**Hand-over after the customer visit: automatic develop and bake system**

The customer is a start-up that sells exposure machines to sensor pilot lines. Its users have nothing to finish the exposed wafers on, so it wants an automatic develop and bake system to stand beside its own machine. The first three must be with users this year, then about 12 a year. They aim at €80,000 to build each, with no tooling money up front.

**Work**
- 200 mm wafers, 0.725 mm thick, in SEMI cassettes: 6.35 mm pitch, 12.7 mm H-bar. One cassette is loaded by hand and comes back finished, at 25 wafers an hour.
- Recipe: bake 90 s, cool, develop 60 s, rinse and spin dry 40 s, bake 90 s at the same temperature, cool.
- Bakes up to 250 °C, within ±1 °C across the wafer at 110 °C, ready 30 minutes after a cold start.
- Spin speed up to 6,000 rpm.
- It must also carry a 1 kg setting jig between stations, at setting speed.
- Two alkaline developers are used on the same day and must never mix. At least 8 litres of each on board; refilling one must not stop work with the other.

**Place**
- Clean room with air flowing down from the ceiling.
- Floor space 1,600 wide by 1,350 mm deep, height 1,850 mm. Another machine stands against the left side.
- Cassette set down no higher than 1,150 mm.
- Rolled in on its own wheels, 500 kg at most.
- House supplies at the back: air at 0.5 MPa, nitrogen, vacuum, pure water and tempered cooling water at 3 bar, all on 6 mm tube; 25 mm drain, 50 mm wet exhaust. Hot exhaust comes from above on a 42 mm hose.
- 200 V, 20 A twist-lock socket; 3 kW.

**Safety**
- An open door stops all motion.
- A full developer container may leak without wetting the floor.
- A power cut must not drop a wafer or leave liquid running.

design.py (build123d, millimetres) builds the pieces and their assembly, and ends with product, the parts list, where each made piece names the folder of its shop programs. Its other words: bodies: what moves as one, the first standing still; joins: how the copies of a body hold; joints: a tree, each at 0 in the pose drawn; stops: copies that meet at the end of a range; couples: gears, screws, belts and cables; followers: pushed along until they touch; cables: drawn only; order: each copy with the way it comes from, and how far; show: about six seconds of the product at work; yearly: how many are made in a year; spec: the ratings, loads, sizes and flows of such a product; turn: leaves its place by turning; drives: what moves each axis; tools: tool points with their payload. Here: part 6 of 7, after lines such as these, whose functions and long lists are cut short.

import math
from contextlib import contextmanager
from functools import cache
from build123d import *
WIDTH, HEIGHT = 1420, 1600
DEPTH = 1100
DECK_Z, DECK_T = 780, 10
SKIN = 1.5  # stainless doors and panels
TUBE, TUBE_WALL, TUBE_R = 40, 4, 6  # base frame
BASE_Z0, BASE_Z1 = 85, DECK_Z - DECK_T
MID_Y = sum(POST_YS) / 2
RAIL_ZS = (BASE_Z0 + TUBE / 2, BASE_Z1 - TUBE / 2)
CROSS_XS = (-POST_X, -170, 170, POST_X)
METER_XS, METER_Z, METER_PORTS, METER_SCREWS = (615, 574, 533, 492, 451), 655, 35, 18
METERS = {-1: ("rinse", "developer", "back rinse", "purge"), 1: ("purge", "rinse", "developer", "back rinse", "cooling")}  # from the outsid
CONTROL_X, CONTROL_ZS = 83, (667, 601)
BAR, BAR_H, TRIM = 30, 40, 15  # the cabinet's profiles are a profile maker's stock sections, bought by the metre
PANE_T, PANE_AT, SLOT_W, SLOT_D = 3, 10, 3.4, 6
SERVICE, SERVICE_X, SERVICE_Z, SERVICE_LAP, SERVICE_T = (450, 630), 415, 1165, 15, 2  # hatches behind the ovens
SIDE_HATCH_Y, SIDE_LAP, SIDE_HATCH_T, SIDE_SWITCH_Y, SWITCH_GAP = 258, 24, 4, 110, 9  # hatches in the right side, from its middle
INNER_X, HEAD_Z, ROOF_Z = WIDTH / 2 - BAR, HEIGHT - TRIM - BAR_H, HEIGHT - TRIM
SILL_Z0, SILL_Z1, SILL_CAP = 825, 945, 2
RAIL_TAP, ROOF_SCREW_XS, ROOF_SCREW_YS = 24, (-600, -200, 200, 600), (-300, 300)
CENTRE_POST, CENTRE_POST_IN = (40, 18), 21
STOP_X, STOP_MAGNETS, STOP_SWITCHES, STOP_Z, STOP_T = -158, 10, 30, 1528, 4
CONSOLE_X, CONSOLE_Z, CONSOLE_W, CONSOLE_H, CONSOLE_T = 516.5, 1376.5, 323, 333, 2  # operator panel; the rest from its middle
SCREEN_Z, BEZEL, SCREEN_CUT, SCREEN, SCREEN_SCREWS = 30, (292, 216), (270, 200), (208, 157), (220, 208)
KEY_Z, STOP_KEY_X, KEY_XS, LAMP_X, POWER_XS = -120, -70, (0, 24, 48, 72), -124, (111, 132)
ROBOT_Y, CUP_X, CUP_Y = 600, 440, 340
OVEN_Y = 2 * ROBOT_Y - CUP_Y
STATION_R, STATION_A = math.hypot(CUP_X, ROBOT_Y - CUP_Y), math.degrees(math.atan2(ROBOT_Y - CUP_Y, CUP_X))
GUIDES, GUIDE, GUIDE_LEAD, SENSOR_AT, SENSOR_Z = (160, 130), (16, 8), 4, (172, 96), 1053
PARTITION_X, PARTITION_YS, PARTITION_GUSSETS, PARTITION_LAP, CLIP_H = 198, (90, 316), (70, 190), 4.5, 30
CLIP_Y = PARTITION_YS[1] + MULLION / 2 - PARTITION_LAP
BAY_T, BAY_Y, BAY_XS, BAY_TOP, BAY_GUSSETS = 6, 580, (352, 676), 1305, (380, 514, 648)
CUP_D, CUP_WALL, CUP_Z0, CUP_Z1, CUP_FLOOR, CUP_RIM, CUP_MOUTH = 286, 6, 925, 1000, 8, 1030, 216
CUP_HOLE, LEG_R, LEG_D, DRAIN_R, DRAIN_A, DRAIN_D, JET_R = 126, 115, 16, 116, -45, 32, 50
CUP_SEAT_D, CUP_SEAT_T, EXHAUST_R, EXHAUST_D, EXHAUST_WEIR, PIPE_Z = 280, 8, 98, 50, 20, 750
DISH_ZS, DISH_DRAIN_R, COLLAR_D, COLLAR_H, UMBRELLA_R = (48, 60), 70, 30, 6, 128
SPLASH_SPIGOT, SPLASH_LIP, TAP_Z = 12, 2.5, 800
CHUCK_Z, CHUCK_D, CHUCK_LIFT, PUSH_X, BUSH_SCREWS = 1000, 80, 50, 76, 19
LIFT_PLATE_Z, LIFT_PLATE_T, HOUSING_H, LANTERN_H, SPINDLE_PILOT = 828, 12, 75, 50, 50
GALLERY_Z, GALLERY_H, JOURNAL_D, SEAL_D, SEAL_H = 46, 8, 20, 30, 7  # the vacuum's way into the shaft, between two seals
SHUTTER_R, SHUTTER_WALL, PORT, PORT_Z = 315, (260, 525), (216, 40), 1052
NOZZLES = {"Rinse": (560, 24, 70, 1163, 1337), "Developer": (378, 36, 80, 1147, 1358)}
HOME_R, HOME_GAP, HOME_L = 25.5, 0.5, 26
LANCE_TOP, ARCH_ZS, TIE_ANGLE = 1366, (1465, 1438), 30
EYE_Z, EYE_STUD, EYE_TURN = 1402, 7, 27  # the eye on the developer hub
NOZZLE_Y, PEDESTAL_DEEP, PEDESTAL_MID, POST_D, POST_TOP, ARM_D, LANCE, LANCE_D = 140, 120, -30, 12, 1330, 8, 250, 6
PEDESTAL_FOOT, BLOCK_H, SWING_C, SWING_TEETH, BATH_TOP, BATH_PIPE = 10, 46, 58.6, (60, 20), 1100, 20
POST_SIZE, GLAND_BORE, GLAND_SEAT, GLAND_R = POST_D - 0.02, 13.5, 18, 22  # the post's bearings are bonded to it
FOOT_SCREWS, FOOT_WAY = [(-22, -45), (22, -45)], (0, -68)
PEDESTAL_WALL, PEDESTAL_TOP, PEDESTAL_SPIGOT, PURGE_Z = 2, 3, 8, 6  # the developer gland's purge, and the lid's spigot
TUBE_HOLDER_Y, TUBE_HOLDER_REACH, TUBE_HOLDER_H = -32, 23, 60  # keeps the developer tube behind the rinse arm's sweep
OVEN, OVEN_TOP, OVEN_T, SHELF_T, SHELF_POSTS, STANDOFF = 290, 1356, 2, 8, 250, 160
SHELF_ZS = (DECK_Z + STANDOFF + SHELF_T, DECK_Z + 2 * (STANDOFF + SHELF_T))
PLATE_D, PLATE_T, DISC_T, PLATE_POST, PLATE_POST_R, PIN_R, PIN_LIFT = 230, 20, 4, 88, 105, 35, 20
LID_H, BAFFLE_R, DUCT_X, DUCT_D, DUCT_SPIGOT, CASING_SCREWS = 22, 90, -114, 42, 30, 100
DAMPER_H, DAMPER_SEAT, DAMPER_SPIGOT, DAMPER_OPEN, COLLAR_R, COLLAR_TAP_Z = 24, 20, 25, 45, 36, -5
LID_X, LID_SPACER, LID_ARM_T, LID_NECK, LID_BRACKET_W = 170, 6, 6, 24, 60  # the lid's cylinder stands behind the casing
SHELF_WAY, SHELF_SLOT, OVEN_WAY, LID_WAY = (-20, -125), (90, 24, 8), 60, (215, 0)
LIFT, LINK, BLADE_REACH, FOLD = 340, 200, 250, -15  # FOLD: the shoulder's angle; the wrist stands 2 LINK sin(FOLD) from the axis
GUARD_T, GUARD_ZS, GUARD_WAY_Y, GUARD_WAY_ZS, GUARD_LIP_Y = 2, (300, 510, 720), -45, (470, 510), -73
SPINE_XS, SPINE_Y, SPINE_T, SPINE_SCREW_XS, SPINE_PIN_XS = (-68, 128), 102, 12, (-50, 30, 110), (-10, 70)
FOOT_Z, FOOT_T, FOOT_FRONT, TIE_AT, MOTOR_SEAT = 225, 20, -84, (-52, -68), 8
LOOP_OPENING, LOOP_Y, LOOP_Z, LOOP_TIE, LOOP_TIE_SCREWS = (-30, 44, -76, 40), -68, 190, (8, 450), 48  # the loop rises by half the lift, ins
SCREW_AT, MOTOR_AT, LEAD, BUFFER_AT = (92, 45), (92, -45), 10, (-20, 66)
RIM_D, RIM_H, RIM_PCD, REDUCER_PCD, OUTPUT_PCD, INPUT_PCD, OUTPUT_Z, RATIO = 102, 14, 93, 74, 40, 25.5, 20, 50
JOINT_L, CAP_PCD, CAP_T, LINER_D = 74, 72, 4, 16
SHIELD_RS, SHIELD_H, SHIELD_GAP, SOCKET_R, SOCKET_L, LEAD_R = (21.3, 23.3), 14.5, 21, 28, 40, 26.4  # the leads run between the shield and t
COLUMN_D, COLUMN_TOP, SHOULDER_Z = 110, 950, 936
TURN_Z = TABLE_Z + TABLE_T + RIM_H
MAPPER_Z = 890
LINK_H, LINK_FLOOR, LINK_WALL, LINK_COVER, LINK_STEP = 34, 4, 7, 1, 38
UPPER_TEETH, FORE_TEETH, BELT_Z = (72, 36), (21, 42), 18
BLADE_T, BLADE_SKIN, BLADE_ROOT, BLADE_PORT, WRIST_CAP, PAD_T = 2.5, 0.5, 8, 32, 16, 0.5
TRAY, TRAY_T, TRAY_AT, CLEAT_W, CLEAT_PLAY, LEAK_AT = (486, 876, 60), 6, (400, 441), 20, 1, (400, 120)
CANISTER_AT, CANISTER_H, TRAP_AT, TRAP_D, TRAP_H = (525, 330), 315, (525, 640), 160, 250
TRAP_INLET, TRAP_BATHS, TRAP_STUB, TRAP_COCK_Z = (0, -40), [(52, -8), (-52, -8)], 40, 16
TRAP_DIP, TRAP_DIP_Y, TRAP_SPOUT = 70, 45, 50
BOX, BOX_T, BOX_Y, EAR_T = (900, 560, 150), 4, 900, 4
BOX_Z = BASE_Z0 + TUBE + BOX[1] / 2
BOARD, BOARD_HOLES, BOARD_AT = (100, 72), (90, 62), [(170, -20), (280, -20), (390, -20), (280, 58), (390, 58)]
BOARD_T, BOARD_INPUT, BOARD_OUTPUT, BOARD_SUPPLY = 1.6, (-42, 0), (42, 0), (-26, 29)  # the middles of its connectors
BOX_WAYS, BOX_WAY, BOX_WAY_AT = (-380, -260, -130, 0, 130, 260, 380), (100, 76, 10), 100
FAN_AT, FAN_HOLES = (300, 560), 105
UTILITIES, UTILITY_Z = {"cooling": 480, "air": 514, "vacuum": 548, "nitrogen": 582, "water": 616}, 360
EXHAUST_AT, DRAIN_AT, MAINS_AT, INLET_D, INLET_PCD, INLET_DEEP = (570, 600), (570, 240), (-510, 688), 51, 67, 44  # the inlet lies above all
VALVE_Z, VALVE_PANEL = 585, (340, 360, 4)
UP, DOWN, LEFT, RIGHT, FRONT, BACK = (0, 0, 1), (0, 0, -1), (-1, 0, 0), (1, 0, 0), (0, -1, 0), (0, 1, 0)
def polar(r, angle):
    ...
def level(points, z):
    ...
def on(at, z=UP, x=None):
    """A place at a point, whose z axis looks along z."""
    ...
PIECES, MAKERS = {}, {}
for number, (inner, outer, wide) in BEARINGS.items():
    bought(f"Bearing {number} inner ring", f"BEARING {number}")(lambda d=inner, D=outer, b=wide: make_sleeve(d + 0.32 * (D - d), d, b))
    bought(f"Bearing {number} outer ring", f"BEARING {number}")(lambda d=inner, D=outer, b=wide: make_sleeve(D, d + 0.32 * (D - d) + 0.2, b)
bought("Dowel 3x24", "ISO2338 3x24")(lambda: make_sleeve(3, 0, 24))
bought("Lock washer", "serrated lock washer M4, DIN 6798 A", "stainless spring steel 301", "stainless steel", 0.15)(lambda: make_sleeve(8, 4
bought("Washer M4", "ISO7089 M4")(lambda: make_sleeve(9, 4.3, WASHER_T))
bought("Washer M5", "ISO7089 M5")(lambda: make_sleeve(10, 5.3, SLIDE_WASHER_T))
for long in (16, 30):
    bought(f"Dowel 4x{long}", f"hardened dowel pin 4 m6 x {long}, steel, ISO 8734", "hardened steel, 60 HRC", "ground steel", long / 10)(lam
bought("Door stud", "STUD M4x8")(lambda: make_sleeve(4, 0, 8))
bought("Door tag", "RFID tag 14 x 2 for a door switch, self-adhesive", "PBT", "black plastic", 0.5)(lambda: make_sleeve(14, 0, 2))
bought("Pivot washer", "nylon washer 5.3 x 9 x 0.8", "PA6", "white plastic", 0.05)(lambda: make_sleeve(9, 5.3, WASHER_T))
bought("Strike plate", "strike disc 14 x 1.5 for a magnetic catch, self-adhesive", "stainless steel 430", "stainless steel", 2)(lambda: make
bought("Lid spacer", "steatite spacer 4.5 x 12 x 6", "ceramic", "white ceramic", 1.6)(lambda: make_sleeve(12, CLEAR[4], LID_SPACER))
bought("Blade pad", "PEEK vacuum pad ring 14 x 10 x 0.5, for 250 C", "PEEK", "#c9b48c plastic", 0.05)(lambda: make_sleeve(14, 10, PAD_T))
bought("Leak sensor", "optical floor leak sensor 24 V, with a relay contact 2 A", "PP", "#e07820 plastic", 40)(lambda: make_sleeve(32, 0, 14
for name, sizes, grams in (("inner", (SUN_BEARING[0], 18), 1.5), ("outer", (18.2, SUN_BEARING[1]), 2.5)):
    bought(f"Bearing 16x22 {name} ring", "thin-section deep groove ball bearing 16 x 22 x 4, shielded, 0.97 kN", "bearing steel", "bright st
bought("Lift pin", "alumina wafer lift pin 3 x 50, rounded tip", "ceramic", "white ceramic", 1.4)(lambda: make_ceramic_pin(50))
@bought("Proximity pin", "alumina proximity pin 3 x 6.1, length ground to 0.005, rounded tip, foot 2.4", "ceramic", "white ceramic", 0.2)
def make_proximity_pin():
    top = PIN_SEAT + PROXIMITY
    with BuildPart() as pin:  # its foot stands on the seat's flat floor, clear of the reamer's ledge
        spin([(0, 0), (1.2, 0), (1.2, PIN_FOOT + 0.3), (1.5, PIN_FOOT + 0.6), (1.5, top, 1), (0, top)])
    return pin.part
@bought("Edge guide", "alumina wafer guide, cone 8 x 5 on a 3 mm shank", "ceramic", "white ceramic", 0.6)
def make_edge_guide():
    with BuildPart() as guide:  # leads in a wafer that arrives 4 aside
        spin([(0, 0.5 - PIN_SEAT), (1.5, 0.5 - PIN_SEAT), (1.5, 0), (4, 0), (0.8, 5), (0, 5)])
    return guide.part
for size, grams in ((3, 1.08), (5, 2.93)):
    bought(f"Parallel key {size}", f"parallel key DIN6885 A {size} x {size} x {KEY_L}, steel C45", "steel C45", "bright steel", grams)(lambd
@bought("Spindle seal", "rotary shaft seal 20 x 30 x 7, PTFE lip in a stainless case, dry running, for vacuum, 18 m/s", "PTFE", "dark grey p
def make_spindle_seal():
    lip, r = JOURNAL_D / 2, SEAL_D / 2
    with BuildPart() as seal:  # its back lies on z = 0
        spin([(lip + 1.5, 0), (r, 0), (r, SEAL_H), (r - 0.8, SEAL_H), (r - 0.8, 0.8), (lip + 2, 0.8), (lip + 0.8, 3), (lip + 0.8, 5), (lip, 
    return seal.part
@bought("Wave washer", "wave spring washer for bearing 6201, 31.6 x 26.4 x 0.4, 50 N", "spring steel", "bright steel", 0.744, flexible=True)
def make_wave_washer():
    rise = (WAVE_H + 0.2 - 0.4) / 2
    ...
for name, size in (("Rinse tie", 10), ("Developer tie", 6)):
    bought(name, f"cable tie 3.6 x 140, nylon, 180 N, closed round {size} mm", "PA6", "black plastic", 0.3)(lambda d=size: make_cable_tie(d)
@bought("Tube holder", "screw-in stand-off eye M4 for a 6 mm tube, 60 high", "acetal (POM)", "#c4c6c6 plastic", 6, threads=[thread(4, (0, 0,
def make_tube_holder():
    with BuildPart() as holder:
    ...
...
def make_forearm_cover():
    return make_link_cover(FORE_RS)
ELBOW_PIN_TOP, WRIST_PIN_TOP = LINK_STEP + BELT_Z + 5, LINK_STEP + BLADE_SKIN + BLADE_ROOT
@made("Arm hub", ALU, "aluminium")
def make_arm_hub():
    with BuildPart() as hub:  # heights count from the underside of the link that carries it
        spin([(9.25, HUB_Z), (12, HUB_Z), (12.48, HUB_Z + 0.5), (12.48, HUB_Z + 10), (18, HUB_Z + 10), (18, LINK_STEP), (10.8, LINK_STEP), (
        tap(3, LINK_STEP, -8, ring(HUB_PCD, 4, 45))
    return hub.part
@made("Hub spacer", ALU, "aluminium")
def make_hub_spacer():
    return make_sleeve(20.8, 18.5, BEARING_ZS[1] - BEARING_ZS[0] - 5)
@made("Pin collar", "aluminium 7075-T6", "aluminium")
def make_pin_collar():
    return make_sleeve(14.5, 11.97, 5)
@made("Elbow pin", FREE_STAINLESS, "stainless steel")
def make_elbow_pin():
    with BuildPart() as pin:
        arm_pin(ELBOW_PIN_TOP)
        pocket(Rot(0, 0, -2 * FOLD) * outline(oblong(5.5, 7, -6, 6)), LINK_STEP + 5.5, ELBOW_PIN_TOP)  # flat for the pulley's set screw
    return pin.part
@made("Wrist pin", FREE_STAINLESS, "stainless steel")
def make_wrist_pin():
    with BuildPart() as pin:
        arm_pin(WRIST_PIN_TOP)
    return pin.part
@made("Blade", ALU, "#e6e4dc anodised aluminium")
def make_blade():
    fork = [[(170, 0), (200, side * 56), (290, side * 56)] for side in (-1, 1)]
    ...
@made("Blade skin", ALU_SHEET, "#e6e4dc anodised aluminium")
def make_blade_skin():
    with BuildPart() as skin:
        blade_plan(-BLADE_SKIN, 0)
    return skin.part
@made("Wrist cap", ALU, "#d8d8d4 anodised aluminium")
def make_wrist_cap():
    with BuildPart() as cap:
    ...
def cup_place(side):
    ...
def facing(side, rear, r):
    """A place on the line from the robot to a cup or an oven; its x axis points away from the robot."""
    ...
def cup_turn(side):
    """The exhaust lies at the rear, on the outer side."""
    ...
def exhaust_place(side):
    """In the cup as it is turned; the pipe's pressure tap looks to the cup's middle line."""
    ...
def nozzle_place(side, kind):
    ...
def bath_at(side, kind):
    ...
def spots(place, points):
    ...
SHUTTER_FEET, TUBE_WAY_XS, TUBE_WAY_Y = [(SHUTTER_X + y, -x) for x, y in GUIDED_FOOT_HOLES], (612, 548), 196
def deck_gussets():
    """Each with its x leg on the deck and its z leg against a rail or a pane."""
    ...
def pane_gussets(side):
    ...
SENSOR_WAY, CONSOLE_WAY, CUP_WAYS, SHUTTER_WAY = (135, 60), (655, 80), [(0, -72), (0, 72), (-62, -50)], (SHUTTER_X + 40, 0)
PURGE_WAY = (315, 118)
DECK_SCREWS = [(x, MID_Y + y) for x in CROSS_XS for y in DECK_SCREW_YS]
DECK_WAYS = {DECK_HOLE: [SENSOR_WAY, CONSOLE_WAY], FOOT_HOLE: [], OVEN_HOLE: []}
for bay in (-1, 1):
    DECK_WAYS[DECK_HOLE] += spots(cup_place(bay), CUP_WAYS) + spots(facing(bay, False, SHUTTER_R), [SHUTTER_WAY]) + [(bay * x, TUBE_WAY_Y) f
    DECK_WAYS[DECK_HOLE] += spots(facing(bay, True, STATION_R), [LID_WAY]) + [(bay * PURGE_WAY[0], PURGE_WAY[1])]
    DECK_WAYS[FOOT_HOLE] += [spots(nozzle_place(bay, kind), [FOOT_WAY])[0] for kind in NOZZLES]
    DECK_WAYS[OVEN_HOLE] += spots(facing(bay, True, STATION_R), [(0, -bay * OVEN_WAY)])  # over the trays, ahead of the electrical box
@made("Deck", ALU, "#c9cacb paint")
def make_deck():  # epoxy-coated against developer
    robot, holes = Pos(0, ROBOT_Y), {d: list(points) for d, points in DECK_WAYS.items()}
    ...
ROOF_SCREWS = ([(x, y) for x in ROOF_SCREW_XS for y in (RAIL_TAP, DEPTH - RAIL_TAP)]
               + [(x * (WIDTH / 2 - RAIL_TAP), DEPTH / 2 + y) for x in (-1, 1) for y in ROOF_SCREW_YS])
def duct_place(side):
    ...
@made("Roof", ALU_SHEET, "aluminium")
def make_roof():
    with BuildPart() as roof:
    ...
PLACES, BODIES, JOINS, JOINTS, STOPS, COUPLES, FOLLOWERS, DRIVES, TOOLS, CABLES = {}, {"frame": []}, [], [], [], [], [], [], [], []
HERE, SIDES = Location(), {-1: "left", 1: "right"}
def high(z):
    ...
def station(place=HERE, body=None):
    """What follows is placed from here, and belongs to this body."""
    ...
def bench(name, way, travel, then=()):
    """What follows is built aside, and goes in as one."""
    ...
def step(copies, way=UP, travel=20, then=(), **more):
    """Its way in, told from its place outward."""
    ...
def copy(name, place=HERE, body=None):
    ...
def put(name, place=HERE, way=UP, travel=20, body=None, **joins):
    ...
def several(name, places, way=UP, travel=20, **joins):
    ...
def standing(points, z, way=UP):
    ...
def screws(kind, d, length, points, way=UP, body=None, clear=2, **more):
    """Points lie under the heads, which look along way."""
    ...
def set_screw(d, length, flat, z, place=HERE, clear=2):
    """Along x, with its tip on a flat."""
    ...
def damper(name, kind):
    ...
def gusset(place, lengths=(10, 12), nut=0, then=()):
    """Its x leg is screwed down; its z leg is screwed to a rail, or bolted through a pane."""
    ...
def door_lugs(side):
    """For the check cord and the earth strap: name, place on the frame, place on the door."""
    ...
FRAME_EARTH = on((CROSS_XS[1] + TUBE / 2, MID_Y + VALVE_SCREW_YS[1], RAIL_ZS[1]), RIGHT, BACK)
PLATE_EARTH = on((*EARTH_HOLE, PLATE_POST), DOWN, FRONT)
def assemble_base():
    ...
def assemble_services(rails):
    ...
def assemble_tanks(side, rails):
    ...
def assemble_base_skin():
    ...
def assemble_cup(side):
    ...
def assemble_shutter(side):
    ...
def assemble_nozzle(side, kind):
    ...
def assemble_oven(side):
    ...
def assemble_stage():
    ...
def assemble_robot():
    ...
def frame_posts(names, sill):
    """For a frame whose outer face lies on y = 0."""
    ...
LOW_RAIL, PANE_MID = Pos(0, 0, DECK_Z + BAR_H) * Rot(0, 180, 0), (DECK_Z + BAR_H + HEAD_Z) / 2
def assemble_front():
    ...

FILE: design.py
def assemble_cabinet():
    for side in SIDES:
        put("Partition post", Pos(side * PARTITION_X, PARTITION_YS[0], DECK_Z) * Rot(0, 0, 90))
        screws("Cap", 5, 20, [(side * PARTITION_X, PARTITION_YS[0], BASE_Z1)], DOWN)
        put("Partition", Pos(side * PARTITION_X, PARTITION_YS[0], DECK_Z))
        put("Bay wall", Pos(side * sum(BAY_XS) / 2, BAY_Y + (1 - side) * BAY_T / 2, DECK_Z) * Rot(0, 0, 90 - 90 * side))
        for places, thick, length in zip(pane_gussets(side), (PANE_T, BAY_T), (12, 16)):
            for place in places:
                gusset(place, (10, length), thick)
    faces = [Pos(*at) * Rot(0, 0, turn) for at, turn in (((0, 0), 0), ((WIDTH / 2, DEPTH / 2), 90), ((0, DEPTH), 180), ((-WIDTH / 2, DEPTH / 2), 270))]
    pane, heads = on((0, PANE_AT + PANE_T / 2, WALL_MID), FRONT), {}
    with station(faces[2]), bench("rear frame", FRONT, 20):
        put("Long rail", LOW_RAIL)
        put("Rear wall", pane)
        put("Centre post", Pos(0, CENTRE_POST_IN, PANE_MID) * Rot(0, 0, 180))
        heads[2] = put("Long rail", high(HEAD_Z))
        rear = frame_posts(("Rear right post", "Rear left post"), False)
        for side in SIDES:
            for z, way in ((DECK_Z + BAR_H, UP), (HEAD_Z, DOWN)):
                gusset(on((side * CENTRE_POST[0] / 2, RAIL_TAP, z), way, (side, 0, 0)), (10, 10), then=[(0, -60, 0)])
    for k, name, back in ((1, "Side frame", LEFT), (3, "Side pane", RIGHT)):
        with station(faces[k]):
            put(name, pane, back, rests=put("Side rail", LOW_RAIL))
            heads[k] = put("Side rail", high(HEAD_Z))
    with bench("front frame", FRONT, 80):
        front = assemble_front()
    heads[0] = "Head rail-1"
    for place in deck_gussets():
        gusset(place)
    for side in SIDES:
        for y, way in ((BAR, BACK), (DEPTH - BAR, FRONT)):
            for z in (DECK_Z + BAR_H / 2, HEAD_Z + BAR_H / 2):
                gusset(on((side * INNER_X, y, z), way, (-side, 0, 0)), (12, 12), then=[(0, 45 * way[1], 0), (0, 0, HEIGHT + 20 - z)])
    put("Roof rib", Pos(BAR / 2, DEPTH / 2, HEAD_Z) * Rot(0, 0, 90), UP, 50)
    for side in SIDES:
        for y, way in ((BAR, BACK), (DEPTH - BAR, FRONT)):
            gusset(on((side * BAR / 2, y, HEAD_Z + BAR_H / 2), way, (side, 0, 0)), (12, 12), then=[(0, 45 * way[1], 0), (0, 0, 60)])
    several("Exhaust duct", [duct_place(side) * high(OVEN_TOP) for side in SIDES])
    with bench("roof", UP, 50):
        put("Roof", high(ROOF_Z))
        several("Duct collar", [duct_place(side) * high(ROOF_Z) for side in SIDES], DOWN)
        screws("Button", 4, 10, level([at for side in SIDES for at in spots(duct_place(side), COLLAR_SCREWS)], ROOF_Z + PANE_T))
        for side in SIDES:
            with station(duct_place(side) * high(ROOF_Z)):
                put("Barb", on((COLLAR_R, 0, COLLAR_TAP_Z), RIGHT), RIGHT, 10)  # the pressure tap
        several("Partition clip", [Pos(side * PARTITION_X, CLIP_Y, ROOF_Z - CLIP_H) * Rot(0, 0, -90) for side in SIDES], DOWN)
        screws("Cap", 5, 12, [(side * PARTITION_X, CLIP_Y, ROOF_Z + PANE_T) for side in SIDES])
    screws("Button", 4, 10, level(ROOF_SCREWS, ROOF_Z + PANE_T))
    screws("Cap", 5, 12, [(side * PARTITION_X, PARTITION_YS[0], ROOF_Z + PANE_T) for side in SIDES])
    for k, (face, post) in enumerate(zip(faces, (front[1], *rear, front[0]))):
        with station(face * Pos(0, TRIM, ROOF_Z)):
            put("Side trim" if k % 2 else "Long trim", glue=heads[k])
            put("Corner cap", Pos((DEPTH if k % 2 else WIDTH) / 2 - TRIM, 0), glue=post)
    for side in SIDES:
        with station(faces[2] * on((side * SERVICE_X, PANE_AT - PANE_T / 2, SERVICE_Z), FRONT)):
            put("Rear hatch")
            screws("Button", 4, 6, level(SERVICE_SCREWS, SERVICE_T))
        with station(duct_place(side) * high(ROOF_Z + COLLAR_TOP)):
            damper(f"{SIDES[side]} oven damper", "Oven damper")
            set_screw(4, 5, DUCT_D / 2, -DAMPER_SEAT / 2)
    for end in (-1, 1):
        with station(faces[1] * on((0, PANE_AT - PANE_T / 2, 0), FRONT)):
            put("Hatch switch", on((end * SIDE_SWITCH_Y, SERVICE_TOP + SWITCH_GAP, -PANE_T), DOWN), DOWN, 10)
            with bench("side hatch", UP, 20):
                hatch = put("Side hatch", Pos(end * SIDE_HATCH_Y, SERVICE_Z))
                put("Door tag", on((end * SIDE_SWITCH_Y, SERVICE_TOP - SWITCH_GAP, 0), DOWN), DOWN, glue=hatch)
            several("Thumb screw", [Pos(end * SIDE_HATCH_Y + x, SERVICE_Z + z, SIDE_HATCH_T) for x, z in SIDE_HATCH_SCREWS])

def assemble_machine():
    rails = assemble_base()
    assemble_services(rails)
    with bench("deck", UP, 20):
        deck = put("Deck", high(DECK_Z))
        for name, points in zip(("Deck grommet", "Foot grommet", "Oven grommet"), DECK_WAYS.values()):
            several(name, standing(points, DECK_Z), UP, 15)
    screws("Sunk", 6, 25, level(DECK_SCREWS, DECK_Z))
    with station(Pos(0, ROBOT_Y)):
        assemble_robot()
    for side in SIDES:
        with station(cup_place(side)):
            assemble_cup(side)
        with station(facing(side, False, SHUTTER_R) * high(DECK_Z)):
            assemble_shutter(side)
        with station(facing(side, True, STATION_R)):
            assemble_oven(side)
        for kind in NOZZLES:
            with station(Pos(*bath_at(side, kind))):
                put("Nozzle bath", high(BATH_TOP), glue=put("Bath pipe", high(BASE_Z1), glue=deck))
            with station(nozzle_place(side, kind)):
                assemble_nozzle(side, kind)
    assemble_stage()
    assemble_cabinet()
    for side in SIDES:
        assemble_tanks(side, rails)
    assemble_base_skin()


# Hoses are clamped on their stubs or cemented into their sockets, and all runs are tied to the frame; these clamps and ties aren't drawn
POWER, SIGNAL, HOT, EARTH = "black rubber", "grey rubber", "white glass-fibre braid", "#7fb03a plastic"
AIR, FLUID, HOSE = "#3a78c8 plastic", "#dfe3e3 plastic", "grey plastic"
FEEDER = 8  # two cores of 2.5 mm2, ahead of the fuses
CORD_LOOP_Z = 563  # makes the check cord taut at 104 degrees
TRUNK_Z, TRUNK_Y, BOX_LANE, VALVE_LANE, ROBOT_LANE = 705, 930, 1052, 292, 170  # the lanes under the deck
MAIN, MOTION, HEATER_STRIP, WET_FUSES = 0, 1, 1, 1  # which of the two safety relays, contactors, terminal strips and fuse blocks
CUP_SWITCH, OVEN_SWITCH = 0, 1  # which of a side's two exhaust switches


def X(value):
    return value, None, None


def Y(value):
    return None, value, None


def Z(value):
    return None, None, value


def at(place, x, y, z=None):
    return (*spots(place, [(x, y)])[0], z)


def cable(d, finish, *route, bend=None):
    """Along straight runs with round corners. None keeps a coordinate; a name says which body carries what follows."""
    body, here, corners, through = "frame", (0, 0, 0), [], []
    for entry in route:
        if isinstance(entry, str):
            body = entry
            continue
        here = tuple(old if new is None else new for old, new in zip(here, entry))
        if not corners or (Vector(here) - corners[-1][1]).length > 0.5:
            corners.append((body, Vector(here)))
    runs = [b - a for (_, a), (_, b) in zip(corners, corners[1:])]
    for (body, corner), before, after in zip(corners, [None, *runs], [*runs, None]):
        back = min(bend or 4 * d, before.length / 2, after.length / 2) if before is not None and after is not None else 0
        for run, sense in ((before, -1), (after, 1)):
            if run is not None:
                spot = corner + run.normalized() * back * sense
                if not through or (spot - Vector(through[-1][1])).length > 0.5:
                    through.append([body, [round(v, 2) for v in spot], [round(v, 4) for v in run.normalized()]])
    CABLES.append({"d": d, "finish": finish, "through": through})


def terminal(sizes, row):
    _, h, deep, count = sizes
    return 0.8 * h * ((row + 0.5) / count - 0.5), deep + 8


def box_face(name, k=0, row=0):
    *_, sizes, places = BOX_UNITS[name]
    up, out = terminal(sizes, row)
    return -places[k][0], BOX_Y + BOX_T + out, BOX_Z + places[k][1] + up


def box_top(name, k=0, shift=0):
    """The socket on top of a unit, and the way out of the box from it."""
    *_, (_, h, _, _), places = BOX_UNITS[name]
    return (shift - places[k][0], BOX_Y + 72, BOX_Z + places[k][1] + h / 2), Z(TRUNK_Z), Y(TRUNK_Y)


def box_exit(start, way_x):
    return start, Y(BOX_LANE - 24), X(way_x), Z(TRUNK_Z), Y(TRUNK_Y)


def board_at(k, connector):
    return -BOARD_AT[k][0] - connector[0], BOX_Y + BOX_T + 10 + BOARD_T + 12, BOX_Z + BOARD_AT[k][1] + connector[1]


def lug_end(place):
    return tuple((place * Pos(*LUG_END)).position)


def valve_port(side, name, k=0, row=0, shift=0):
    """A port on the valve panel, and the way from it to the lane."""
    *_, sizes, places = VALVE_UNITS[name]
    up, out = terminal(sizes, row)
    return (side * (CROSS_XS[2] + TUBE / 2 + VALVE_PANEL[2] + out), MID_Y + VALVE_MID + side * places[k][0] + shift, VALVE_Z + places[k][1] + up), X(side * VALVE_LANE)


def into_valve(side, *port):
    end, lane = valve_port(side, *port)
    return lane, Z(end[2]), Y(end[1]), end


def meter_out(side, line):
    k = METERS[side].index(line)
    return (side * METER_XS[k], TUBE + 14, METER_Z + METER_PORTS), Y(NOZZLE_Y - 40 + 8 * k)


def into_meter(side, line):
    return Y(NOZZLE_Y), X(side * METER_XS[METERS[side].index(line)]), Z(METER_Z - METER_PORTS), Y(TUBE + 14)


def utility(side, name):
    """From a union in the rear panel to its lane along the side."""
    return (side * UTILITIES[name], DEPTH - 16, UTILITY_Z), Y(TRUNK_Y), Z(490), X(side * (622 + 8 * list(UTILITIES).index(name)))


def cylinder_lines(side, row, ways, tube=AIR, lead=SIGNAL):
    """Two tubes from the manifold, and the lead of the end switches."""
    for shift, way in zip((-5, 5), ways):
        cable(4, tube, *valve_port(side, "Valve manifold", 0, row, shift), *way, bend=12)
    cable(3, lead, *box_top("Programmable controller", 0, 50 * side + 2 * row), X(side * VALVE_LANE), *ways[2], bend=12)


def compact_ends(name):
    """Height and distance from the axis of a cylinder's two ports and its switches."""
    side, length = CYLINDERS[name][:2]
    return (9, side / 2 + 12), (length - 9, side / 2 + 12), (length / 2, side / 2)


GUIDED_ENDS = (15, 25), (35, 25), (60, 13)


def wire(d, finish, a, b):
    cable(d, finish, a, Y(BOX_LANE), Z(b[2]), X(b[0]), b)


def feeder(a, b):
    cable(FEEDER, POWER, a, Y(BOX_LANE), (b[0], None, b[2]), b)


def lay_power():
    for d, finish, shift, end in ((FEEDER, POWER, 0, box_face("Breaker")), (4, EARTH, 10, box_face("Earth bar"))):
        cable(d, finish, (MAINS_AT[0], DEPTH - INLET_DEEP, MAINS_AT[1] + shift), Y(BOX_LANE - 32), (None, TRUNK_Y - shift, TRUNK_Z + shift),
              X(BOX_WAYS[0] - 30 + shift), Y(BOX_LANE - 32), Z(end[2]), X(end[0]), end)
    cable(4, EARTH, *box_exit(box_face("Earth bar", 0, 1), -130), Y(MID_Y), Z(RAIL_ZS[1]), X(lug_end(FRAME_EARTH)[0]), lug_end(FRAME_EARTH))
    feeder(box_face("Breaker", 0, 1), box_face("Logic supply"))
    feeder(box_face("Logic supply"), box_face("Fuse block"))
    feeder(box_face("Breaker", 0, 2), box_face("Contactor", MAIN, 2))
    feeder(box_face("Contactor", MAIN), box_face("Contactor", MOTION, 2))
    drives = [("Spindle amplifier", 0), ("Spindle amplifier", 1), ("Lift amplifier", 0), ("Motor supply", 0)]
    for circuit, strip_no, loads in ((MAIN, HEATER_STRIP, [("Heater relay", 0), ("Heater relay", 1)]), (MOTION, 1 - HEATER_STRIP, drives)):
        feeder(box_face("Contactor", circuit), box_face("Terminal strip", strip_no))
        for row, load in enumerate(loads, 2):
            wire(4, POWER, box_face("Terminal strip", strip_no, row), box_face(*load))
    for row, load in enumerate([("Logic supply", 0)] + drives, 2):
        wire(3, EARTH, box_face("Earth bar", 0, row), box_face(*load))
    for load in [("Joint driver", k) for k in (0, 1)] + [("Stepper driver", k) for k in range(4)]:
        feeder(box_face("Motor supply"), box_face(*load))
    for row, load in enumerate([("Programmable controller", 0), ("Safety relay", MAIN), ("Joint driver", 0, 1), ("Joint driver", 1, 1), ("Lift amplifier", 0, 1)], 1):
        wire(3, POWER, box_face("Fuse block", 0, row), box_face(*load))
    for k in (0, 1):
        wire(2, POWER, box_face("Encoder battery", 0, k), box_face("Joint driver", k, 1))
    cable(3, POWER, box_face("Fuse block", 0, 7), Y(BOX_LANE + 10), Z(FAN_AT[1] - 58), X(FAN_AT[0]), Y(DEPTH - SKIN - 25))


def lay_control():
    wire(3, POWER, box_face("Safety relay", MAIN, 1), box_face("Safety relay", MOTION))
    for circuit in (MAIN, MOTION):  # coil and mirror contact; the relay's state
        wire(4, SIGNAL, box_face("Safety relay", circuit, 1), box_face("Contactor", circuit, 1))
        wire(3, SIGNAL, box_face("Safety relay", circuit, 3), box_face("Programmable controller"))
    for load in [("Spindle amplifier", 0, 2), ("Spindle amplifier", 1, 2), ("Lift amplifier", 0, 2), ("Joint driver", 0, 1), ("Joint driver", 1, 1)]:  # safe torque off
        wire(3, SIGNAL, box_face("Safety relay", MOTION, 1), box_face(*load))
    bus = ([box_face("Programmable controller", 0, 1)] + [box_face("Stepper driver", k, 1) for k in (3, 2, 1, 0)] + [box_face("Joint driver", k, 2) for k in (1, 0)]
           + [box_face("Lift amplifier", 0, 3)] + [box_face("Spindle amplifier", k, 3) for k in (1, 0)])
    for a, b in zip(bus, bus[1:]):
        wire(3, SIGNAL, a, b)
    for k in range(len(BOARD_AT)):
        wire(4, SIGNAL, box_face("Programmable controller"), board_at(k, BOARD_INPUT))
        wire(3, POWER, box_face("Safety relay", MOTION, 1), board_at(k, BOARD_SUPPLY))
    cable(3, SIGNAL, *box_top("Programmable controller", 0, 60), X(SENSOR_WAY[0] + 5), Y(SENSOR_WAY[1]), X(SENSOR_WAY[0]), Z(DECK_Z + 20), X(SENSOR_AT[0]), Z(SENSOR_Z + 8), Y(SENSOR_AT[1] - 5))


def lay_console():
    key_z, screen_z, key_y = CONSOLE_Z + KEY_Z, CONSOLE_Z + SCREEN_Z - 99.5, 38.5
    rise = lambda dx, dy: (X(CONSOLE_WAY[0] + dx), Y(CONSOLE_WAY[1] + dy), Z(SILL_Z1))
    cable(8, SIGNAL, *box_top("Programmable controller", 0, -60), *rise(-3.7, 0), (None, 46, SILL_Z1 + 100), Z(key_z - 30), (CONSOLE_X + 120, None, CONSOLE_Z - 90), Z(screen_z))
    cable(5, SIGNAL, *box_exit(box_face("Safety relay", MAIN, 2), 0), *rise(3.6, -3.4), (None, 36, SILL_Z1 + 100), Z(key_z - 60), X(CONSOLE_X + STOP_KEY_X), Z(key_z - 10))
    cable(4, SIGNAL, *box_exit(box_face("Safety relay", MAIN, 2), 0), *rise(5.2, 1.6), Y(62), Z(key_z - 30), (CONSOLE_X + POWER_XS[0], 52, None), Z(key_z), Y(key_y))
    switches = [(STOP_X + side * STOP_SWITCHES, BAR + STOP_T, STOP_Z) for side in SIDES]
    front, rear = ((WIDTH / 2 - PANE_AT - PANE_T / 2 - 7, DEPTH / 2 + end * SIDE_SWITCH_Y, SERVICE_TOP + SWITCH_GAP) for end in (-1, 1))
    cable(4, SIGNAL, *box_exit(box_face("Safety relay", MOTION, 2), 0), *rise(1.9, 5.3), Z(STOP_Z - 8), Y(rear[1]), Z(rear[2]), rear)
    cable(4, SIGNAL, rear, X(INNER_X - 16), Y(front[1]), front)
    cable(4, SIGNAL, front, X(INNER_X - 16), Z(STOP_Z), Y(60), X(switches[1][0]), switches[1])
    cable(4, SIGNAL, switches[1], Y(58), X(switches[0][0]), switches[0])
    for lead in (-1.5, 1.5):
        cable(1.6, SIGNAL, (CONSOLE_X + POWER_XS[0], key_y, key_z + lead), Y(48), X(CONSOLE_X + POWER_XS[1]), Y(key_y))
        for x in (LAMP_X, *KEY_XS):  # to the touch panel's inputs
            cable(1.6, SIGNAL, (CONSOLE_X + x + lead, key_y, key_z), Y(48), Z(screen_z))


def lay_door(side):
    for (_, on_frame, on_door), finish, way, loop_z in zip(door_lugs(side), ("stainless steel", EARTH), (-side, side), (CORD_LOOP_Z, 700)):
        start, end = lug_end(on_frame), lug_end(on_door)
        cable(2.5, finish, start, X(start[0] + 8 * way), Z(loop_z), (start[0] + 24 * way, end[1], None), f"{SIDES[side]} lower door", Z(end[2]), end, bend=8)


def lay_robot():
    robot, plug_z, guard_x = Pos(0, ROBOT_Y), -JOINT_L - CAP_T - SOCKET_L, SPINE_XS[1]
    bend, liner_top = -LOOP_Y / 2, Z(TURN_Z + LINER_Z1 + 20)

    def loop(k, x, y=0):
        """Through the guard to the tie bar, down through the foot, and up to the lift table."""
        dy, dz = ((-3.3, -3), (3.3, -3), (-2.5, 3.5), (2.5, 3.5))[k]
        return (X(ROBOT_LANE), Y(ROBOT_Y + GUARD_WAY_Y + dy), Z(GUARD_WAY_ZS[1] + dz), X(guard_x - 30), (60, ROBOT_Y + LOOP_Y, GUARD_WAY_ZS[1] + 7 * k - 7), X(x), Z(LOOP_TIE[1]),
                "lift", Z(LOOP_Z), Y(ROBOT_Y + y))

    cable(8, POWER, *box_top("Lift amplifier"), X(ROBOT_LANE + 10), Y(ROBOT_Y + GUARD_WAY_Y), Z(GUARD_WAY_ZS[0]), X(MOTOR_AT[0]), Z(FOOT_Z + MOTOR_SEAT + 130))
    shoulder = robot * Rot(0, 0, -90)
    cable(6, POWER, *box_top("Joint driver", 0), *loop(0, SOCKET_R), Z(TURN_Z + plug_z), bend=bend)
    cable(6, POWER, *box_top("Joint driver", 1, 10), *loop(1, 2), liner_top, "turn", Z(SHOULDER_Z - 230), at(shoulder, *SOCKET_AT, SHOULDER_Z - 160), Z(SHOULDER_Z + plug_z), bend=bend)
    for body, place, seat_z in (("lift", robot, TURN_Z), ("turn", shoulder, SHOULDER_Z)):  # from the socket to the winding, and behind the shield to the reader
        cap_z = seat_z - JOINT_L
        cable(3, POWER, body, at(place, LEAD_R, 1.3, cap_z - 0.5), Z(seat_z + STATOR_Z - 4.5))
        cable(2, SIGNAL, body, at(place, LEAD_R, -1.6, cap_z - 0.5), Z(cap_z + 12), *(at(place, *polar(LEAD_R + 0.5, -a), cap_z + 13 - a / 30) for a in range(36, 150, 27)), at(place, -23, -10))
    cable(3, SIGNAL, *box_top("Programmable controller", 0, 66), *loop(3, -1.7, 4), liner_top, "turn", Z(SHOULDER_Z - 260),
          (0, ROBOT_Y + 8 - COLUMN_D / 2, SHOULDER_Z - 140), Z(MAPPER_Z - 3), bend=bend)
    upper = robot * Rot(0, 0, FOLD - 180)
    fore = upper * Pos(LINK, 0) * Rot(0, 0, 180 - 2 * FOLD)
    blade = fore * Pos(LINK, 0) * Rot(0, 0, FOLD - 90)
    upper_z = SHOULDER_Z + OUTPUT_Z
    fore_z, port = upper_z + LINK_STEP, LINK_FLOOR + 4
    past_idler = lambda link, z: (at(link, 88, -6, z + port), at(link, 135, -6), at(link, 160, 0), at(link, LINK - 24, 0))
    cable(4, AIR, *valve_port(-1, "Vacuum valve", 1, 1), Y(ROBOT_Y + 180), *loop(2, -3.5), liner_top, "turn", Z(SHOULDER_Z - 200), (0, None, SHOULDER_Z - 140), Z(upper_z + BELT_Z + 11),
          "reach", at(upper, 50, -4), *past_idler(upper, upper_z))
    cable(4, AIR, "elbow", at(fore, 12, 0, upper_z + ELBOW_PIN_TOP + 5), at(fore, 24, 0), at(fore, 44, -4), *past_idler(fore, fore_z))
    cable(4, AIR, "wrist", at(blade, 12, 0, fore_z + WRIST_PIN_TOP + 5), at(blade, BLADE_PORT - 12, 0))


def to_panel(side):
    return X(side * VALVE_LANE), Y(TRUNK_Y - 100)


def to_leak(side):
    floor_z = BASE_Z0 + TUBE + TRAY_T
    return Y(LEAK_AT[1]), Z(floor_z + 2 * TRAY[2]), X(side * LEAK_AT[0]), Z(floor_z + 14)


def lay_supplies(side):
    floor_z, can_x, vacuum_valves = BASE_Z0 + TUBE + TRAY_T, side * CANISTER_AT[0], range(1 + (side < 0))
    can_z, lane = floor_z + CANISTER_PORT_Z, to_panel(side)
    for name, ends in (("air", [("Regulator", 0)]), ("nitrogen", [("Nitrogen regulator", 0)]), ("vacuum", [("Vacuum valve", k) for k in vacuum_valves])):
        for end in ends:
            cable(6, AIR, *utility(side, name), Y(TRUNK_Y - 100), *into_valve(side, *end))
    cable(6, AIR, *valve_port(side, "Regulator", 0, 1), *into_valve(side, "Dump valve"))
    cable(6, AIR, *valve_port(side, "Dump valve", 0, 2), *into_valve(side, "Valve manifold"))
    cable(6, AIR, *valve_port(side, "Nitrogen regulator", 0, 1), *into_valve(side, "Canister valve"))
    cable(6, AIR, *valve_port(side, "Canister valve", 0, 2), Z(can_z + VENT_PORT[1]), Y(CANISTER_AT[1] + 120), X(can_x + side * CANISTER_BOSS), Y(CANISTER_AT[1] + VENT_PORT[0]))
    cable(6, FLUID, *valve_port(side, "Nitrogen regulator", 0, 1), Z(METER_Z - 80), *into_meter(side, "purge"))
    cable(6, FLUID, (can_x - side * CANISTER_BOSS, CANISTER_AT[1], can_z), Z(can_z + 30), *into_valve(side, "Filter"))
    cable(6, FLUID, *valve_port(side, "Filter", 0, 1), *into_meter(side, "developer"))
    cable(6, FLUID, *utility(side, "water"), Y(TRUNK_Y - 100), *into_valve(side, "Water valve"))
    for line in ("rinse", "back rinse"):
        cable(6, FLUID, *valve_port(side, "Water valve", 0, 2), *into_meter(side, line))
    for k, line in enumerate(("rinse", "developer", "back rinse")):
        cable(6, FLUID, *meter_out(side, line), *into_valve(side, "Dispense valve", k))
        cable(4, AIR, *valve_port(side, "Valve manifold", 0, 8 + k), *into_valve(side, "Dispense valve", k, 2))
    coils = [(1 - side + k, "Valve manifold", 0, 10 * k - 10) for k in (0, 1)] + [(4, "Valve manifold", 0, 10)] + [(4, "Vacuum valve", k, 0) for k in vacuum_valves]
    for board, name, k, shift in coils:
        *_, (_, h, _, _), places = VALVE_UNITS[name]
        (_, y, _), _ = valve_port(side, name, k, 0, shift)
        cable(4, SIGNAL, *box_exit(board_at(board, BOARD_OUTPUT), BOX_WAYS[board < 2]), *lane, Z(RAIL_ZS[1] + 5), Y(y), X(side * (VALVE_LANE - 72)), Z(VALVE_Z + places[k][1] + h / 2))
    cable(3, POWER, *box_exit(box_face("Safety relay", MOTION, 1), 0), *lane, *into_valve(side, "Dump valve", 0, 1))
    to_inputs = lambda k: (*box_top("Programmable controller", 0, side * (72 + 4 * k)), *lane)
    for k in vacuum_valves:
        cable(3, SIGNAL, *to_inputs(k), *into_valve(side, "Vacuum valve", k, 2))
    for pole in (-2, 2):
        cable(2, SIGNAL, *to_inputs(2 + pole / 8), Z(can_z + 20), Y(CANISTER_AT[1] + CANISTER_TAPS["Level switch"][1] + pole), X(can_x), Z(floor_z + CANISTER_H + 18))
    cable(3, SIGNAL, *to_inputs(3), *to_leak(side))
    for row, valve in enumerate((("Canister valve", 0), ("Water valve", 0), ("Water valve", 1)), 1 + 3 * (side < 0)):
        cable(3, POWER, *box_exit(box_face("Fuse block", WET_FUSES, row), 0), *lane, *into_valve(side, *valve, 1))
    for k in (CUP_SWITCH, OVEN_SWITCH):
        cable(3, SIGNAL, *to_inputs(1.3 + 0.2 * k), *into_valve(side, "Exhaust switch", k, 2))


def lay_leak_chain():
    """From the main relay through the contacts of both sensors to the fuse block that feeds all six wet valves."""
    over, *down = to_leak(-1)[1:]
    cable(3, POWER, *box_exit(box_face("Safety relay", MAIN, 1), 0), *to_panel(1), *to_leak(1))
    cable(3, POWER, (*LEAK_AT, down[-1][2]), over, *down)
    cable(3, POWER, *box_exit(box_face("Fuse block", WET_FUSES), 0), *to_panel(-1), *to_leak(-1))


def cable_ties(name, angles):
    """On the tube that was laid last, so many degrees round the bend that leads up into its arch."""
    through = CABLES[-1]["through"]
    k = max(k for k, (_, _, way) in enumerate(through) if way == list(UP))
    (body, foot, _), (_, crown, onward) = through[k:k + 2]
    r, onward, up = crown[2] - foot[2], Vector(onward), Vector(UP)
    for angle in angles:
        sin, cos = math.sin(math.radians(angle)), math.cos(math.radians(angle))
        spot, way = Vector(foot) + onward * r * (1 - cos) + up * r * sin, onward * sin + up * cos
        step([copy(name, on(tuple(spot), tuple(way), tuple(up * sin - onward * cos)), body)], None, in_place="tied")
        if angle < 90:
            through.insert(k + 1, [body, [round(v, 2) for v in spot], [round(v, 4) for v in way]])


def lay_develop_unit(side):
    hand, k, cup, wall = SIDES[side], side < 0, cup_place(side), facing(side, False, SHUTTER_R)
    cable(8, POWER, *box_top("Spindle amplifier", k, -20 * k), X(side * CUP_X), Y(CUP_Y + 100), Z(570), Y(CUP_Y), f"{hand} chuck lift", Z(LIFT_PLATE_Z - LANTERN_H - 120))
    cylinder_lines(side, 5, [(Y(CUP_Y - 50), X(side * CUP_X + PUSH_X), Z(BASE_Z1 - CYLINDERS["Chuck cylinder"][1] + z), Y(CUP_Y - out)) for z, out in compact_ends("Chuck cylinder")])
    cylinder_lines(side, 4, [(Y(CUP_Y + 70), at(wall, SHUTTER_WAY[0], y), Z(DECK_Z + z), at(wall, SHUTTER_X + out, 0)) for (z, out), y in zip(GUIDED_ENDS, (0, -4.5, 4.5))])
    (way_x, way_y), jet_z = CUP_WAYS[2], CUP_Z0 + DISH_ZS[0]
    cable(4, AIR, *valve_port(side, "Vacuum valve", 0, 1), Z(TRUNK_Z - 80), Y(CUP_Y + way_y), X(side * CUP_X + way_x), Z(DECK_Z + 20), f"{hand} chuck lift", Z(HOUSING_Z + 20), at(cup, -29.7, 0), Z(HOUSING_Z + GALLERY_Z - 12))
    purge, *rinses = [(Z(CUP_Z0 - 28), at(cup, x, y, CUP_Z0 - 18), Z(jet_z)) for x, y in sorted((round(x), round(y)) for x, y in spots(cup_turn(side), JETS))]
    cable(4, FLUID, *meter_out(side, "purge"), Y(CUP_Y - 125), Z(TRUNK_Z - 70), X(side * CUP_X + way_x), Y(CUP_Y + way_y - 5), *purge)
    for way, rinse in zip(CUP_WAYS[:2], rinses):
        cable(4, FLUID, *valve_port(side, "Dispense valve", 2, 1), Y(CUP_Y + way[1]), X(side * CUP_X), *rinse)
    trap, lid_z = Pos(side * TRAP_AT[0], TRAP_AT[1]), BASE_Z0 + TUBE + TRAY_T + TRAP_H + 16
    for row, (kind, (post_x, heading, _, top, arm_z)) in enumerate(NOZZLES.items()):
        name, post, lane = f"{hand} {kind.lower()}", nozzle_place(side, kind), side * (VALVE_LANE + 14 if row else TUBE_WAY_XS[0] - 20)
        way_y, arm = NOZZLE_Y + FOOT_WAY[1], post * Rot(0, 0, side * heading)
        cable(5, POWER, *box_top("Stepper driver", 2 * k + row, 10 * (2 * k + row == 1)), X(lane), Y(way_y), X(side * post_x - 6), Z(BLOCK_Z - 100), f"{name} lift", Z(BLOCK_Z))
        cable(3, SIGNAL, *box_top("Programmable controller", 0, 50 * side + 6 * row - 20), X(lane), Y(way_y - 6), X(side * post_x), Z(BLOCK_Z - 100),
              f"{name} lift", Z(BLOCK_Z - 14), at(post, *HOME_AT), Z(BLOCK_Z + HOME_Z - HOME_L))
        cylinder_lines(side, 6 + row, [(Y(NOZZLE_Y + 20), Z(TRUNK_Z + 10), X(side * post_x + x), Y(way_y + y), Z(DECK_Z + PEDESTAL_FOOT + z), at(post, 0, -out))
                                       for (z, out), (x, y) in zip(GUIDED_ENDS, ((0, 6), (5, 2), (5, -3)))])
        riser = (*valve_port(side, "Dispense valve", row, 1), Y(TUBE_WAY_Y), X(side * TUBE_WAY_XS[row]))
        tip = at(arm, 0, arm_reach(kind))
        if kind == "Rinse":
            cable(10, FLUID, *riser, Z(DECK_Z), f"{name} swing", Z(ARCH_ZS[row]), tip, Z(LANCE_TOP), bend=110)  # the arch goes with the nozzle; its long leg leans, and slides in the deck's grommet
            cable_ties("Rinse tie", (TIE_ANGLE, 90))
        else:
            holder_x, lid_top, eye = NOZZLES["Rinse"][0] - TUBE_HOLDER_REACH, NOZZLES["Rinse"][3], arm * Rot(0, 0, side * EYE_TURN)
            cable(6, FLUID, *riser, Z(lid_top + 13), (side * holder_x, NOZZLE_Y + TUBE_HOLDER_Y, None), Z(lid_top + TUBE_HOLDER_H - 9), Z(ARCH_ZS[row]), at(eye, 0, -56),
                  f"{name} swing", at(eye, 0, -20, EYE_Z + 9), at(eye, 0, 40, EYE_Z - 18), at(arm, 0, CLAMP_AT - 25, arm_z + 26), at(arm, 0, CLAMP_AT + 25), tip,
                  Z(arm_z - 10), Z(LANCE_TOP - LANCE), bend=90)
            cable_ties("Developer tie", (TIE_ANGLE,))
            cable(4, POWER, *valve_port(side, "Nitrogen regulator", 0, 1), Y(PURGE_WAY[1]), X(side * PURGE_WAY[0]), Z(top - 160), (side * (post_x - 100), None, top - 65),
                  (side * (post_x - 55), NOZZLE_Y - GLAND_R - 5.5, top + PURGE_Z), X(side * (post_x - 12)), bend=50)
        bath_x, bath_y = bath_at(side, kind)
        cable(12, HOSE, (bath_x, bath_y, BASE_Z1), Z(BASE_Z1 - 20), (side * (abs(bath_x) + 70 * row), bath_y + 50, BASE_Z1 - 30), at(trap, side * TRAP_BATHS[row][0], TRAP_BATHS[row][1], 540), Z(lid_z - 8))
    pipes = cup * cup_turn(side)
    cable(4, FLUID, *valve_port(side, "Exhaust switch", CUP_SWITCH), Z(TRUNK_Z), Y(CUP_Y + EXHAUST_PIPE_AT[1]), X(side * (CUP_X + 5)), Z(TAP_Z), at(pipes * exhaust_place(side), EXHAUST_D / 2 + 9, 0))
    cable(DRAIN_D + 6, HOSE, at(pipes, *DRAIN_PIPE_AT, PIPE_Z), Z(555), at(trap, *TRAP_INLET, 540), Z(lid_z + TRAP_STUB))
    cable(25, HOSE, at(trap, 0, TRAP_DIP_Y + TRAP_SPOUT, DRAIN_AT[1]), Y(TRAP_AT[1] + 180), (side * DRAIN_AT[0], DEPTH - 120, None), Y(DEPTH - 16))
    cable(EXHAUST_D, HOSE, at(pipes, *EXHAUST_PIPE_AT, PIPE_Z), Z(EXHAUST_AT[1]), (side * EXHAUST_AT[0], DEPTH - 100, None), Y(DEPTH - 16), bend=150)


def oven_riser(side, x, z, row=1):
    """From under the deck through the shelves' slots, in one of two rows."""
    oven = facing(side, True, STATION_R)
    return at(oven, x / 3, 6 * row - side * OVEN_WAY), Z(DECK_Z + 30), at(oven, x, SHELF_WAY[1] + 4 * row, DECK_Z + 110), Z(z)

def lay_oven(side):
    oven, k, bake = facing(side, True, STATION_R), side < 0, SHELF_ZS[1]
    riser, to_oven = lambda *lane: oven_riser(side, *lane), (Z(TRUNK_Z), Y(OVEN_Y - 100))
    for row, shelf in enumerate(SHELF_ZS):  # PFA tubes and glass-fibre leads inside the casing
        cylinder_lines(side, row + 1, [(*to_oven, *riser(15 * row + 5 * n - 22, shelf + z + 12, -1), at(oven, 0, -50, shelf + z), at(oven, 0, -out))
                                       for n, (z, out) in enumerate(compact_ends("Pin cylinder"))], FLUID, HOT)
    cylinder_lines(side, 3, [(*to_oven, at(oven, LID_WAY[0], y), Z(bake + LID_SPACER + z), at(oven, LID_X + out, 0)) for (z, out), y in zip(GUIDED_ENDS, (0, -4.5, 4.5))])
    tails, under, earth = [at(oven, *port) for port in GROOVE_PORTS], bake + PLATE_POST, lug_end(oven * high(bake) * PLATE_EARTH)
    cable(4, HOT, *box_exit(box_face("Heater relay", k, 1), 130), *riser(-16, under - 45), tails[0], Z(under - 20))
    cable(4, HOT, tails[1][:2] + (under - 20,), Z(under - 45), at(oven, 60, -40), at(oven, 60, 60), at(oven, *CUTOUT_HOLE), Z(under - 12))
    cable(4, HOT, *box_exit(box_face("Terminal strip", HEATER_STRIP, 8 + k), 130), *riser(-22, under - 55), at(oven, -60, -40), at(oven, -60, 60), at(oven, *CUTOUT_HOLE), Z(under - 12))
    cable(2.5, "green glass-fibre braid", *box_exit(box_face("Earth bar", 0, 7 + k), -130), *riser(-10, under - 15), at(oven, 0, -70), at(oven, EARTH_HOLE[0], -45, earth[2]), earth)
    for x, z, control_z in zip((-30, -36), SHELF_ZS, CONTROL_ZS[::-1]):
        to_controller = lambda shift: (X(side * 136), Y(TUBE + 106), Z(control_z - 12), X(side * CONTROL_X + shift), Y(TUBE + 84))
        cable(3, HOT, (side * CONTROL_X, TUBE + 84, control_z), Y(TUBE + 100), X(side * 142), Z(TRUNK_Z), Y(OVEN_Y - 100), *riser(x, z + 50), at(oven, -40, -70), at(oven, *SENSOR_HOLE), Z(z + PLATE_POST - 12))
        cable(4, POWER, *box_exit(box_face("Fuse block", 0, 8 + k), -130), *to_controller(-6))
        cable(3, SIGNAL, *box_top("Programmable controller", 0, 30 + 3 * side), *to_controller(6))
    contact = ("Exhaust switch", OVEN_SWITCH, 1)  # lies in the line from the controller to the heater's relay
    cable(3, SIGNAL, *box_exit(box_face("Heater relay", k), 130), *to_panel(side), *into_valve(side, *contact))
    cable(3, SIGNAL, *valve_port(side, *contact), Y(TUBE + 100), Z(CONTROL_ZS[0] + 12), X(side * CONTROL_X), Y(TUBE + 84))
    cable(4, FLUID, *valve_port(side, "Exhaust switch", OVEN_SWITCH), *to_oven, at(oven, LID_WAY[0] + 5, 0), Z(ROOF_Z + COLLAR_TAP_Z), at(oven, DUCT_X + COLLAR_R + 9, 0))


def lay_cooling():
    """In on the right, through valve, meter and both chill plates, and out through the valve on the left."""
    def plate(side, port):
        way, *rise = oven_riser(side, -46 - 8 * port, SHELF_ZS[0] + 40)
        return (*way[:2], TRUNK_Z), *rise, at(facing(side, True, STATION_R), *GROOVE_PORTS[port]), Z(SHELF_ZS[0] + PLATE_POST - 14)

    def away(side):
        """Down from the plate's outlet."""
        way, _, slot, _, port, _ = plate(side, 1)
        return (*port[:2], SHELF_ZS[0] + PLATE_POST - 14), Z(SHELF_ZS[0] + 40), (*slot[:2], None), slot, (*way[:2], DECK_Z + 30), way

    for side in SIDES:
        cable(6, FLUID, *utility(side, "cooling"), Y(TRUNK_Y - 100), *into_valve(side, "Water valve", 1))
    cable(6, FLUID, *valve_port(1, "Water valve", 1, 2), *into_meter(1, "cooling"))
    cable(6, FLUID, *meter_out(1, "cooling"), Z(TRUNK_Z), X(VALVE_LANE + 30), Y(OVEN_Y - 100), *plate(1, 0))
    cable(6, FLUID, *away(1), Y(TRUNK_Y - 60), X(-VALVE_LANE), *plate(-1, 0))
    cable(6, FLUID, *away(-1), *into_valve(-1, "Water valve", 1, 2))


assemble_machine()
lay_power()
lay_control()
lay_console()
lay_robot()
for machine_side in SIDES:
    lay_door(machine_side)
    lay_supplies(machine_side)
    lay_develop_unit(machine_side)
    lay_oven(machine_side)
lay_leak_chain()
lay_cooling()

@cache
def piece(name):
    return MAKERS[name]()


def copies(name):
    return [place * piece(name) for place in PLACES[name]]


if __name__ == "__main__":
    assembly = Compound(children=[
        *copies("Base long rail"),  # Base long rail
        *copies("Base cross rail"),  # Base cross rail
        *copies("Base post"),  # Base post
        *copies("Corner plate"),  # Corner plate
        *copies("Tray bearer"),  # Tray bearer
        *copies("Castor fork"),  # Castor fork
        *copies("Castor wheel"),  # Castor wheel
        *copies("Cap screw M8x12"),  # Cap screw M8x12
        *copies("Foot"),  # Foot
        *copies("Nut M12"),  # Nut M12
        *copies("Rivet nut"),  # Rivet nut
        *copies("Ring terminal"),  # Ring terminal
        *copies("Lock washer"),  # Lock washer
        *copies("Button screw M4x6"),  # Button screw M4x6
        *copies("Electrical box"),  # Electrical box
        *copies("Box grommet"),  # Box grommet
        *copies("Spindle amplifier"),  # Spindle amplifier
        *copies("Lift amplifier"),  # Lift amplifier
        *copies("Joint driver"),  # Joint driver
        *copies("Encoder battery"),  # Encoder battery
        *copies("Stepper driver"),  # Stepper driver
        *copies("Programmable controller"),  # Programmable controller
        *copies("Logic supply"),  # Logic supply
        *copies("Motor supply"),  # Motor supply
        *copies("Heater relay"),  # Heater relay
        *copies("Safety relay"),  # Safety relay
        *copies("Contactor"),  # Contactor
        *copies("Breaker"),  # Breaker
        *copies("Terminal strip"),  # Terminal strip
        *copies("Fuse block"),  # Fuse block
        *copies("Earth bar"),  # Earth bar
        *copies("Button screw M4x8"),  # Button screw M4x8
        *copies("Board spacer"),  # Board spacer
        *copies("Valve board"),  # Valve board
        *copies("Button screw M3x6"),  # Button screw M3x6
        *copies("Box hood"),  # Box hood
        *copies("Cap screw M6x20"),  # Cap screw M6x20
        *copies("Valve panel"),  # Valve panel
        *copies("Valve manifold"),  # Valve manifold
        *copies("Dump valve"),  # Dump valve
        *copies("Dispense valve"),  # Dispense valve
        *copies("Water valve"),  # Water valve
        *copies("Canister valve"),  # Canister valve
        *copies("Vacuum valve"),  # Vacuum valve
        *copies("Regulator"),  # Regulator
        *copies("Nitrogen regulator"),  # Nitrogen regulator
        *copies("Exhaust switch"),  # Exhaust switch
        *copies("Filter"),  # Filter
        *copies("Meter panel"),  # Meter panel
        *copies("Flowmeter"),  # Flowmeter
        *copies("Flowmeter tube"),  # Flowmeter tube
        *copies("Purge meter"),  # Purge meter
        *copies("Purge meter tube"),  # Purge meter tube
        *copies("Button screw M3x8"),  # Button screw M3x8
        *copies("Controller panel"),  # Controller panel
        *copies("Controller"),  # Controller
        *copies("Controller face"),  # Controller face
        *copies("Deck"),  # Deck
        *copies("Deck grommet"),  # Deck grommet
        *copies("Foot grommet"),  # Foot grommet
        *copies("Oven grommet"),  # Oven grommet
        *copies("Sunk screw M6x25"),  # Sunk screw M6x25
        *copies("Robot spine"),  # Robot spine
        *copies("Dowel 4x16"),  # Dowel 4x16
        *copies("Lift rail"),  # Lift rail
        *copies("Lift carriage"),  # Lift carriage
        *copies("Cap screw M5x20"),  # Cap screw M5x20
        *copies("Slide plate"),  # Slide plate
        *copies("Cap screw M5x12"),  # Cap screw M5x12
        *copies("Lift table"),  # Lift table
        *copies("Joint housing"),  # Joint housing
        *copies("Stator"),  # Stator
        *copies("Reducer housing"),  # Reducer housing
        *copies("Reducer output"),  # Reducer output
        *copies("Reducer input"),  # Reducer input
        *copies("Rotor shaft"),  # Rotor shaft
